We're getting calls from job shops that tap M22 holes in steel on machining centres. They want a tapping collet that drives the tap by its square and seals around it, so that coolant fed through the spindle comes out of the hole in the tap and nowhere else at the nose. The tap has a 16 h8 shank and a 12.5 mm square. Expect 70 Nm, reversing at every hole, and 70 bar of coolant. Run-out should stay within 0.02 mm. The machine taps rigidly, so no float is needed.

It has to go into the ER32 chucks and plain nuts they already own, to ISO 15488. That means 40 mm long, nothing over 33 mm across, and an 8 degree a side taper that is 32 mm across at 12.7 mm behind the front face. The nut bears on a 30 degree a side cone at the nose, and its lip needs a 29.2 mm neck, 3.6 mm wide, starting 5.5 mm behind the face. They do the nut up to 105 Nm at most, which pushes with about 20 kN.

Plan on 2,000 a year, and keep our making cost under 60 dollars. We're a toolholder shop, so hard, accurate steel is daily work, but our grinders take off only half a millimetre and our saws won't touch hardened steel. I don't want anyone trimming collets by hand either.

# The design

The chuck and nut fix most of the outside, so my freedom lies between the taper and the tap. Three jobs meet there: the collet must close evenly on the shank, pass 70 Nm in both directions, and stop 70 bar at the nose. The first job needs gaps in the steel and the third wants none.

**How much grip comes from friction**

At 20 kN of nut thrust and a friction coefficient of 0.1, the 8 degree taper gives about 82 kN of radial force and the 30 degree nose cone about 28 kN. On the 8 mm shank radius that holds 110 kN x 0.1 x 8 mm = 88 Nm. This looks sufficient until someone tightens the nut to two thirds, when it drops to 59 Nm. That is why the shops need the square drive: it has to carry the torque when the shank slips.

The outer taper is better placed. It carries about 84 kN square to its surface at a mean radius of 14.3 mm, so without coolant pressure it passes 120 Nm at full thrust and 80 Nm at two thirds. It has no key, which a standard chuck couldn't take anyway.

I make the socket 12.6 mm wide for the 12.5 mm square. The small play lets the round bore grip and centre the tap before the flats touch. I rate the flats at 80 Nm for margin. With the force acting 3.5 mm off centre, each of the four takes 80 / (4 x 0.0035) = 5.7 kN, and I use 5.8. Half a flat, less its share of a slot, is 4.6 x 6.5 mm, so the pressure averages about 190 MPa and peaks near 390 MPa at the corner. Hardened spring steel at about 46 HRC takes that, so a 6.5 mm long socket is enough. A longer one would cost more machining time.

**Closing without tilting**

The largest bore I allow is 16.02 mm and the smallest h8 shank is 15.973 mm, so the bore must close by 0.05 mm. The taper closes it by 0.28 mm for each millimetre of travel, so this takes less than 0.2 mm.

Slots from the front alone would leave fingers hinged at the back, gripping mainly at the mouth. I cut slots from both ends instead, with the rear set midway between the front set. The webs that remain join the jaws into a zigzag spring, which can close along its whole length.

Four slots from each end are enough for this small stroke. More would make the ring softer, but every extra front slot is another leak to seal, and the cost target argues against that. Three would lose the opposite pairs, and with them the chance to cut two slots with one blade.

The slots are 0.8 mm wide. The front webs are 2.2 mm long at the bore and 3.4 mm outside; the rear ones are 2.9 to 3.5 mm. I estimate under 500 MPa in the webs if the bore is closed by 0.13 mm, against a yield near 1,350 MPa. The first collets must confirm that.

**Stopping the coolant at the nose**

The rear slots end inside the nose cone, so their webs already block them there. Only the four front slots need a seal. A sealing disc in the nut would be simple, but it needs a special nut and the customers keep their plain ones. Rubber bonded along the full slots would mean moulding around every finished collet and keeping the ground faces clean.

I choose four small rubber plugs, each pressed into a radial hole that straddles a front slot. The holes are 2.4 mm across and centred 2.5 mm behind the face, which leaves 1.3 mm of steel in front. Each plug reaches from the shank to the nut's cone and overlaps the steel webs lengthwise, so plugs and webs form one closed ring. Elsewhere in that ring, ground steel seals on steel.

The free plug is 2.55 mm across and 6.99 mm long on its axis, in a seat 6.74 mm long. That is a 6 % squeeze and about 17 % more rubber than the seat holds. The surplus presses against shank and nut and bulges a little into the slot. I load the plug with 120 bar, well above the 70 bar duty: 12 MPa x 0.8 mm x 6.74 mm = 65 N toward the face. That is why the rubber is hard, a 90 Shore A FKM, and why the slot stays narrow. A 1.5 mm slot would nearly double the push and give the rubber a wider gap to escape through. Whether the plug stays put at 0.8 mm isn't shown yet, and has to be tested at 120 bar.

**Making it with hard steel and no slitting wheel**

If I saw the slots while the steel is soft, the fingers move in the quench and I have to grind a springy, interrupted ring. If I leave them until after hardening, our saws and grinders can't cut them. So the body is turned and bored from 34 mm bar, the plug seats are drilled and reamed, and the part is hardened as a solid ring. Taper, nose cone and bore are ground while it is still solid. Only then are the square and slots spark-eroded, which puts no cutting force on the fingers. One blade sinks two opposite slots, with one set-up from each end.

This order shapes the inside. The ground bore runs to 21 mm behind the face. A relief 16.5 mm across follows, up to 25 mm, where the wheel and the square electrode both run out. The square starts at 25 mm, and its front step stops the shoulder of the tap's shank. Behind it an 18 mm recess, 8.5 mm deep, lets the electrode in from the rear. The socket's corners are rounded on a 16.1 mm circle, just outside the tap's own, and line up with the front slots. A rear slot runs down the middle of each flat, where the torque loads it least.

Tumbling clears the spark-eroded edges, and a thin nickel coat protects the steel from coolant. Bore and cones are ground to allow for the coat.

The plugs are compression moulded in FKM, 8,000 a year from a multi-cavity tool, and tumbled frozen to clear the flash. Cut cord would need no mould, but its square ends wouldn't follow the shank and the cone, and somebody would have to trim them. Nothing is bought except bar and rubber compound.

**Putting it together**

The washed body gets a 15.3 mm pin in its bore. Each plug is wetted and pressed in from outside through a guide bush until it meets the pin. A slanted punch turns it so that its end matches the nose cone. The pin comes out, the plugs are gauged, and run-out is checked in a master chuck. The user snaps the collet into the nut, starts the nut on the chuck, pushes the tap in to the step and tightens.

**Check against the brief**

- Chuck and nut fit: met. It is 40 mm long and 32.84 mm across at the start of the taper, with the standard cone and neck.
- Tap fit: met for a 16 h8 shank and a 12.5 mm square. It takes this one shank size only.
- 70 Nm, reversing: met by calculation for static strength and grip with the nut at 105 Nm; the flats are rated at 80 Nm either way. Fatigue in the webs must still be worked out before release. Without coolant pressure, the taper needs about 60 % of full nut thrust to pass 70 Nm. At 70 bar, coolant pushes the collet forward with up to 7 MPa x 683 mm² = 4.8 kN, which still leaves the taper about 90 Nm at full thrust, but only 51 Nm at two thirds: missed. The collet therefore needs a stated minimum of about 87 Nm on the nut, and the shops must be asked whether they keep to it.
- 70 bar: to be tested with tap and nut in place. The smallest plug in the largest seat is the weak case, and the rounded plug rims may weep.
- Run-out within 0.02 mm: to be tested in the master chuck. Grinding the ring before slotting serves it.
- Under 60 dollars, at 2,000 a year: not costed, and capacity not shown; both need the erosion time per collet worked out first. Four plugs only, paired slots, a short socket and no hand trimming serve it. Spark-eroding the slots works against it; a thin slitting wheel would be cheaper if we had one.
- No hand trimming: met. The plugs are moulded to length, though each is still pressed in singly.

One leak path is unsolved. All eight slots are open at the neck, so coolant fills the nut, and I have nothing to show that a plain nut's thread holds 70 bar. Try it on the customers' own nuts; if it leaks, all eight slots need seals behind the neck as well.

Some trade-offs remain. A flat on the tap's shank must lie behind the plugs or it becomes a leak. The plugs also wedge the free jaws apart slightly, by an estimated 0.1 mm at the bore's mouth, until the nut closes them.

design.py (build123d, millimetres) builds the pieces and their assembly, and ends with product, the parts list, where each made piece names the folder of its shop programs. Its other words: joins: how the copies of a body hold; order: each copy with the way it comes from, and how far; stands: false if it is held, hung or bolted down; part_of: the larger machine; yearly: how many are made in a year; spec: the ratings, loads, sizes and flows of such a product.

FILE: design.py
from math import radians, tan

from build123d import *


# Outside: ER32 to ISO 15488. Every _Z is a depth behind the front face.
LENGTH = 40
FACE_D, NOSE_D, NOSE_ANGLE = 26.6, 32.7, 30  # seats in the ER32 nut
FACE_BLEND = 0.5
CREST_BLEND = 0.15  # where the nut's lip rides over the nose
GROOVE_D, GROOVE_Z, GROOVE_W = 29.2, 5.5, 3.6  # takes the nut's lip
GROOVE_BLEND = 0.3
GAUGE_D, GAUGE_Z, TAPER_ANGLE = 32, 12.7, 8  # seats in the ER32 chuck
LEAD, LEAD_ANGLE = 0.6, 30  # chamfer from the groove up to the taper
REAR_CHAMFER = 0.4

# Inside: for a tap with a 16 h8 shank and a 12.5 square to ISO 237
BORE_D = 16
MOUTH_CHAMFER = 0.3
RELIEF_D, RELIEF_Z = 16.5, 21
SQUARE, SQUARE_Z = 12.5, 25
SQUARE_PLAY = 0.1  # within D11, so that the bore grips before the flats do
RECESS_D, RECESS_Z = 18, 31.5

# Slots: four from each end, with round ends and arched floors. The webs left between them are the spring.
JAWS = 4
PITCH = 360 / JAWS
SLOT_W = 0.8
FLOOR_R = 75
FRONT_WEB, REAR_WEB = 1.8, 2.4  # from the end face to the floor's crown on the axis

# Sealing plugs, one in each front slot: 90 Shore A, which the coolant cannot push through the slot
SEAT_D, SEAT_Z = 2.4, 2.5
PLUG_D = 2.55  # free size, squeezed 6 % in its seat
PLUG_FILL = 1.17  # of the seat's volume: shank and nut squeeze the surplus into the slot
PLUG_BLEND = 0.2  # leads the plug into its seat

# Ratings
NUT_THRUST = 20000  # newtons, from 105 Nm on the oiled M40 x 1.5 nut
FLAT_FORCE, FLAT_ARM = 5800, 3.5  # on each flat, from 80 Nm on an M22 tap to ISO 529
COOLANT_BAR = 120

SOCKET = SQUARE + SQUARE_PLAY
NOSE_Z = (NOSE_D - FACE_D) / 2 / tan(radians(NOSE_ANGLE))
GROOVE_END = GROOVE_Z + GROOVE_W
TAPER_Z, TAPER_END = GROOVE_END + LEAD, LENGTH - REAR_CHAMFER


def nose_r(z):
    return FACE_D / 2 + z * tan(radians(NOSE_ANGLE))


def taper_r(z):
    return GAUGE_D / 2 - (z - GAUGE_Z) * tan(radians(TAPER_ANGLE))


LARGEST_R = taper_r(TAPER_Z)
LEAD_R = LARGEST_R - LEAD * tan(radians(LEAD_ANGLE))
REAR_R = taper_r(TAPER_END)

# Rubber keeps its volume, so a plug grows longer as its seat squeezes it.
SEAT_L = nose_r(SEAT_Z) - BORE_D / 2
PLUG_STRETCH = (PLUG_D / SEAT_D) ** 2
PLUG_L = PLUG_FILL * SEAT_L / PLUG_STRETCH
PLUG_R = BORE_D / 2 + (SEAT_L - PLUG_L) / 2  # its inner end, midway in the seat
PLUG_SLOPE = tan(radians(NOSE_ANGLE)) / PLUG_STRETCH * SEAT_D / PLUG_D  # steepens to the nose cone's


def slot_pair(web):
    """Two opposite slots, open toward +z, that leave a web at z = 0."""
    centre, sweep = Axis((0, 0, web + FLOOR_R), (0, 1, 0)), 60
    with BuildPart() as pair:
        with BuildSketch(Plane.YZ), Locations((0, web + LENGTH / 2)):
            SlotOverall(LENGTH, SLOT_W, rotation=90)
        revolve(axis=centre, revolution_arc=sweep)
    return pair.part.rotate(centre, -sweep / 2)


def make_body():
    rear_slots = slot_pair(FRONT_WEB)
    front_slots = slot_pair(REAR_WEB).mirror(Plane.XY.offset(LENGTH / 2))
    with BuildPart() as body:
        with BuildSketch(Plane.XZ) as section:
            Polygon((BORE_D / 2 + MOUTH_CHAMFER, 0), (FACE_D / 2, 0), (NOSE_D / 2, NOSE_Z), (NOSE_D / 2, GROOVE_Z),
                    (GROOVE_D / 2, GROOVE_Z), (GROOVE_D / 2, GROOVE_END), (LEAD_R, GROOVE_END),
                    (LARGEST_R, TAPER_Z), (REAR_R, TAPER_END), (REAR_R - REAR_CHAMFER, LENGTH),
                    (RECESS_D / 2 + REAR_CHAMFER, LENGTH), (RECESS_D / 2, TAPER_END), (RECESS_D / 2, RECESS_Z),
                    (SQUARE / 2, RECESS_Z), (SQUARE / 2, SQUARE_Z), (RELIEF_D / 2, SQUARE_Z),
                    (RELIEF_D / 2, RELIEF_Z), (BORE_D / 2, RELIEF_Z), (BORE_D / 2, MOUTH_CHAMFER), align=None)
            fillet(section.vertices().sort_by_distance((FACE_D / 2, 0))[0], FACE_BLEND)
            fillet(section.vertices().sort_by_distance((NOSE_D / 2, GROOVE_Z))[0], CREST_BLEND)
            fillet(section.vertices().sort_by_distance((GROOVE_D / 2, GROOVE_Z + GROOVE_W / 2))[:2], GROOVE_BLEND)
        revolve(axis=Axis.Z)

        # Drive square, its corners rounded just outside the tap's
        with BuildSketch(Plane.XY.offset(SQUARE_Z)):
            Rectangle(SOCKET, SOCKET, rotation=PITCH / 2)  # corners in the front slots
            Circle((BORE_D + SQUARE_PLAY) / 2, mode=Mode.INTERSECT)
        extrude(amount=RECESS_Z - SQUARE_Z, mode=Mode.SUBTRACT)

        # Plug seats and front slots, then the rear slots midway between them
        with Locations((0, 0, SEAT_Z)), PolarLocations(0, JAWS // 2, angular_range=180):
            Cylinder(SEAT_D / 2, NOSE_D, rotation=(0, 90, 0), mode=Mode.SUBTRACT)
        with PolarLocations(0, JAWS // 2, angular_range=180):
            add(front_slots, mode=Mode.SUBTRACT)
        with PolarLocations(0, JAWS // 2, start_angle=PITCH / 2, angular_range=180):
            add(rear_slots, mode=Mode.SUBTRACT)
    return body.part


def make_plug():
    """A round rod along y, as moulded. Pressed in, its ends follow the bore and the nose cone."""
    outer, rise = PLUG_R + PLUG_L, SEAT_Z * PLUG_SLOPE
    with BuildPart() as plug:
        with BuildSketch(Plane.XZ):
            Polygon((PLUG_R, 0), (outer - rise, 0), (outer + rise, 2 * SEAT_Z), (PLUG_R, 2 * SEAT_Z), align=None)
        revolve(axis=Axis.Z)
        with BuildSketch(Plane.XZ), Locations((0, SEAT_Z)):
            Circle(PLUG_D / 2)
        extrude(amount=-NOSE_D / 2, mode=Mode.INTERSECT)
        fillet(plug.edges().filter_by(GeomType.LINE, reverse=True), PLUG_BLEND)
    return plug.part


POSE = Pos(0, 0, LARGEST_R) * Rot(0, 90, 0) * Rot(0, 0, PITCH / 2)
TURNS = [Rot(0, 0, i * PITCH) for i in range(JAWS)]

if __name__ == "__main__":
    body, plug = make_body(), make_plug()
    assembly = Compound(children=[
        POSE * body,  # Body-1
        *[POSE * turn * plug for turn in TURNS],  # Plug
    ])

product = {
    "name": "Sealed ER32 tapping collet, 16 mm shank, 12.5 mm square",
    "yearly": 2000,
    "part_of": "ER32 collet chuck",
    "stands": False,
    "pieces": {"Body": {"folder": "body", "material": "spring steel", "finish": "nickel"},
               "Plug": {"folder": "plug", "material": "rubber FKM", "finish": "black rubber"}},
    "joins": [[f"Plug-{i + 1}", "Body-1", "press"] for i in range(JAWS)],
    # Each plug goes in wet through a guide bush, turned by a slanted punch, until it meets a 15.3 pin in the bore.
    "order": [{"put": ["Body-1"]},
              *[{"put": [f"Plug-{i + 1}"], "from": Plane(POSE * turn).y_dir, "travel": 12} for i, turn in enumerate(TURNS)]],
    "spec": {"size": [LENGTH, 2 * LARGEST_R, 2 * LARGEST_R], "grams": 130,
             "mates": [["Body-1", "ER32 collet"]],
             "loads": [{"on": "Body-1", "newtons": NUT_THRUST, "way": [1, 0, 0]},
                       {"on": "Body-1", "newtons": FLAT_FORCE, "way": [0, 0, 1],
                        "at": [(SQUARE_Z + RECESS_Z) / 2, FLAT_ARM, LARGEST_R + SOCKET / 2]},
                       {"in": "Body-1", "bar": COOLANT_BAR},
                       {"on": "Plug-1", "newtons": COOLANT_BAR / 10 * SLOT_W * SEAT_L, "way": [-1, 0, 0]}],
             # In use the coolant runs through the tap's own hole, and the collet seals only with tap and nut
             "flows": [{"of": "coolant", "bar": COOLANT_BAR, "in": [LENGTH - 1, 0, LARGEST_R], "out": [1, 0, LARGEST_R],
                        "bore": SQUARE}]},
}
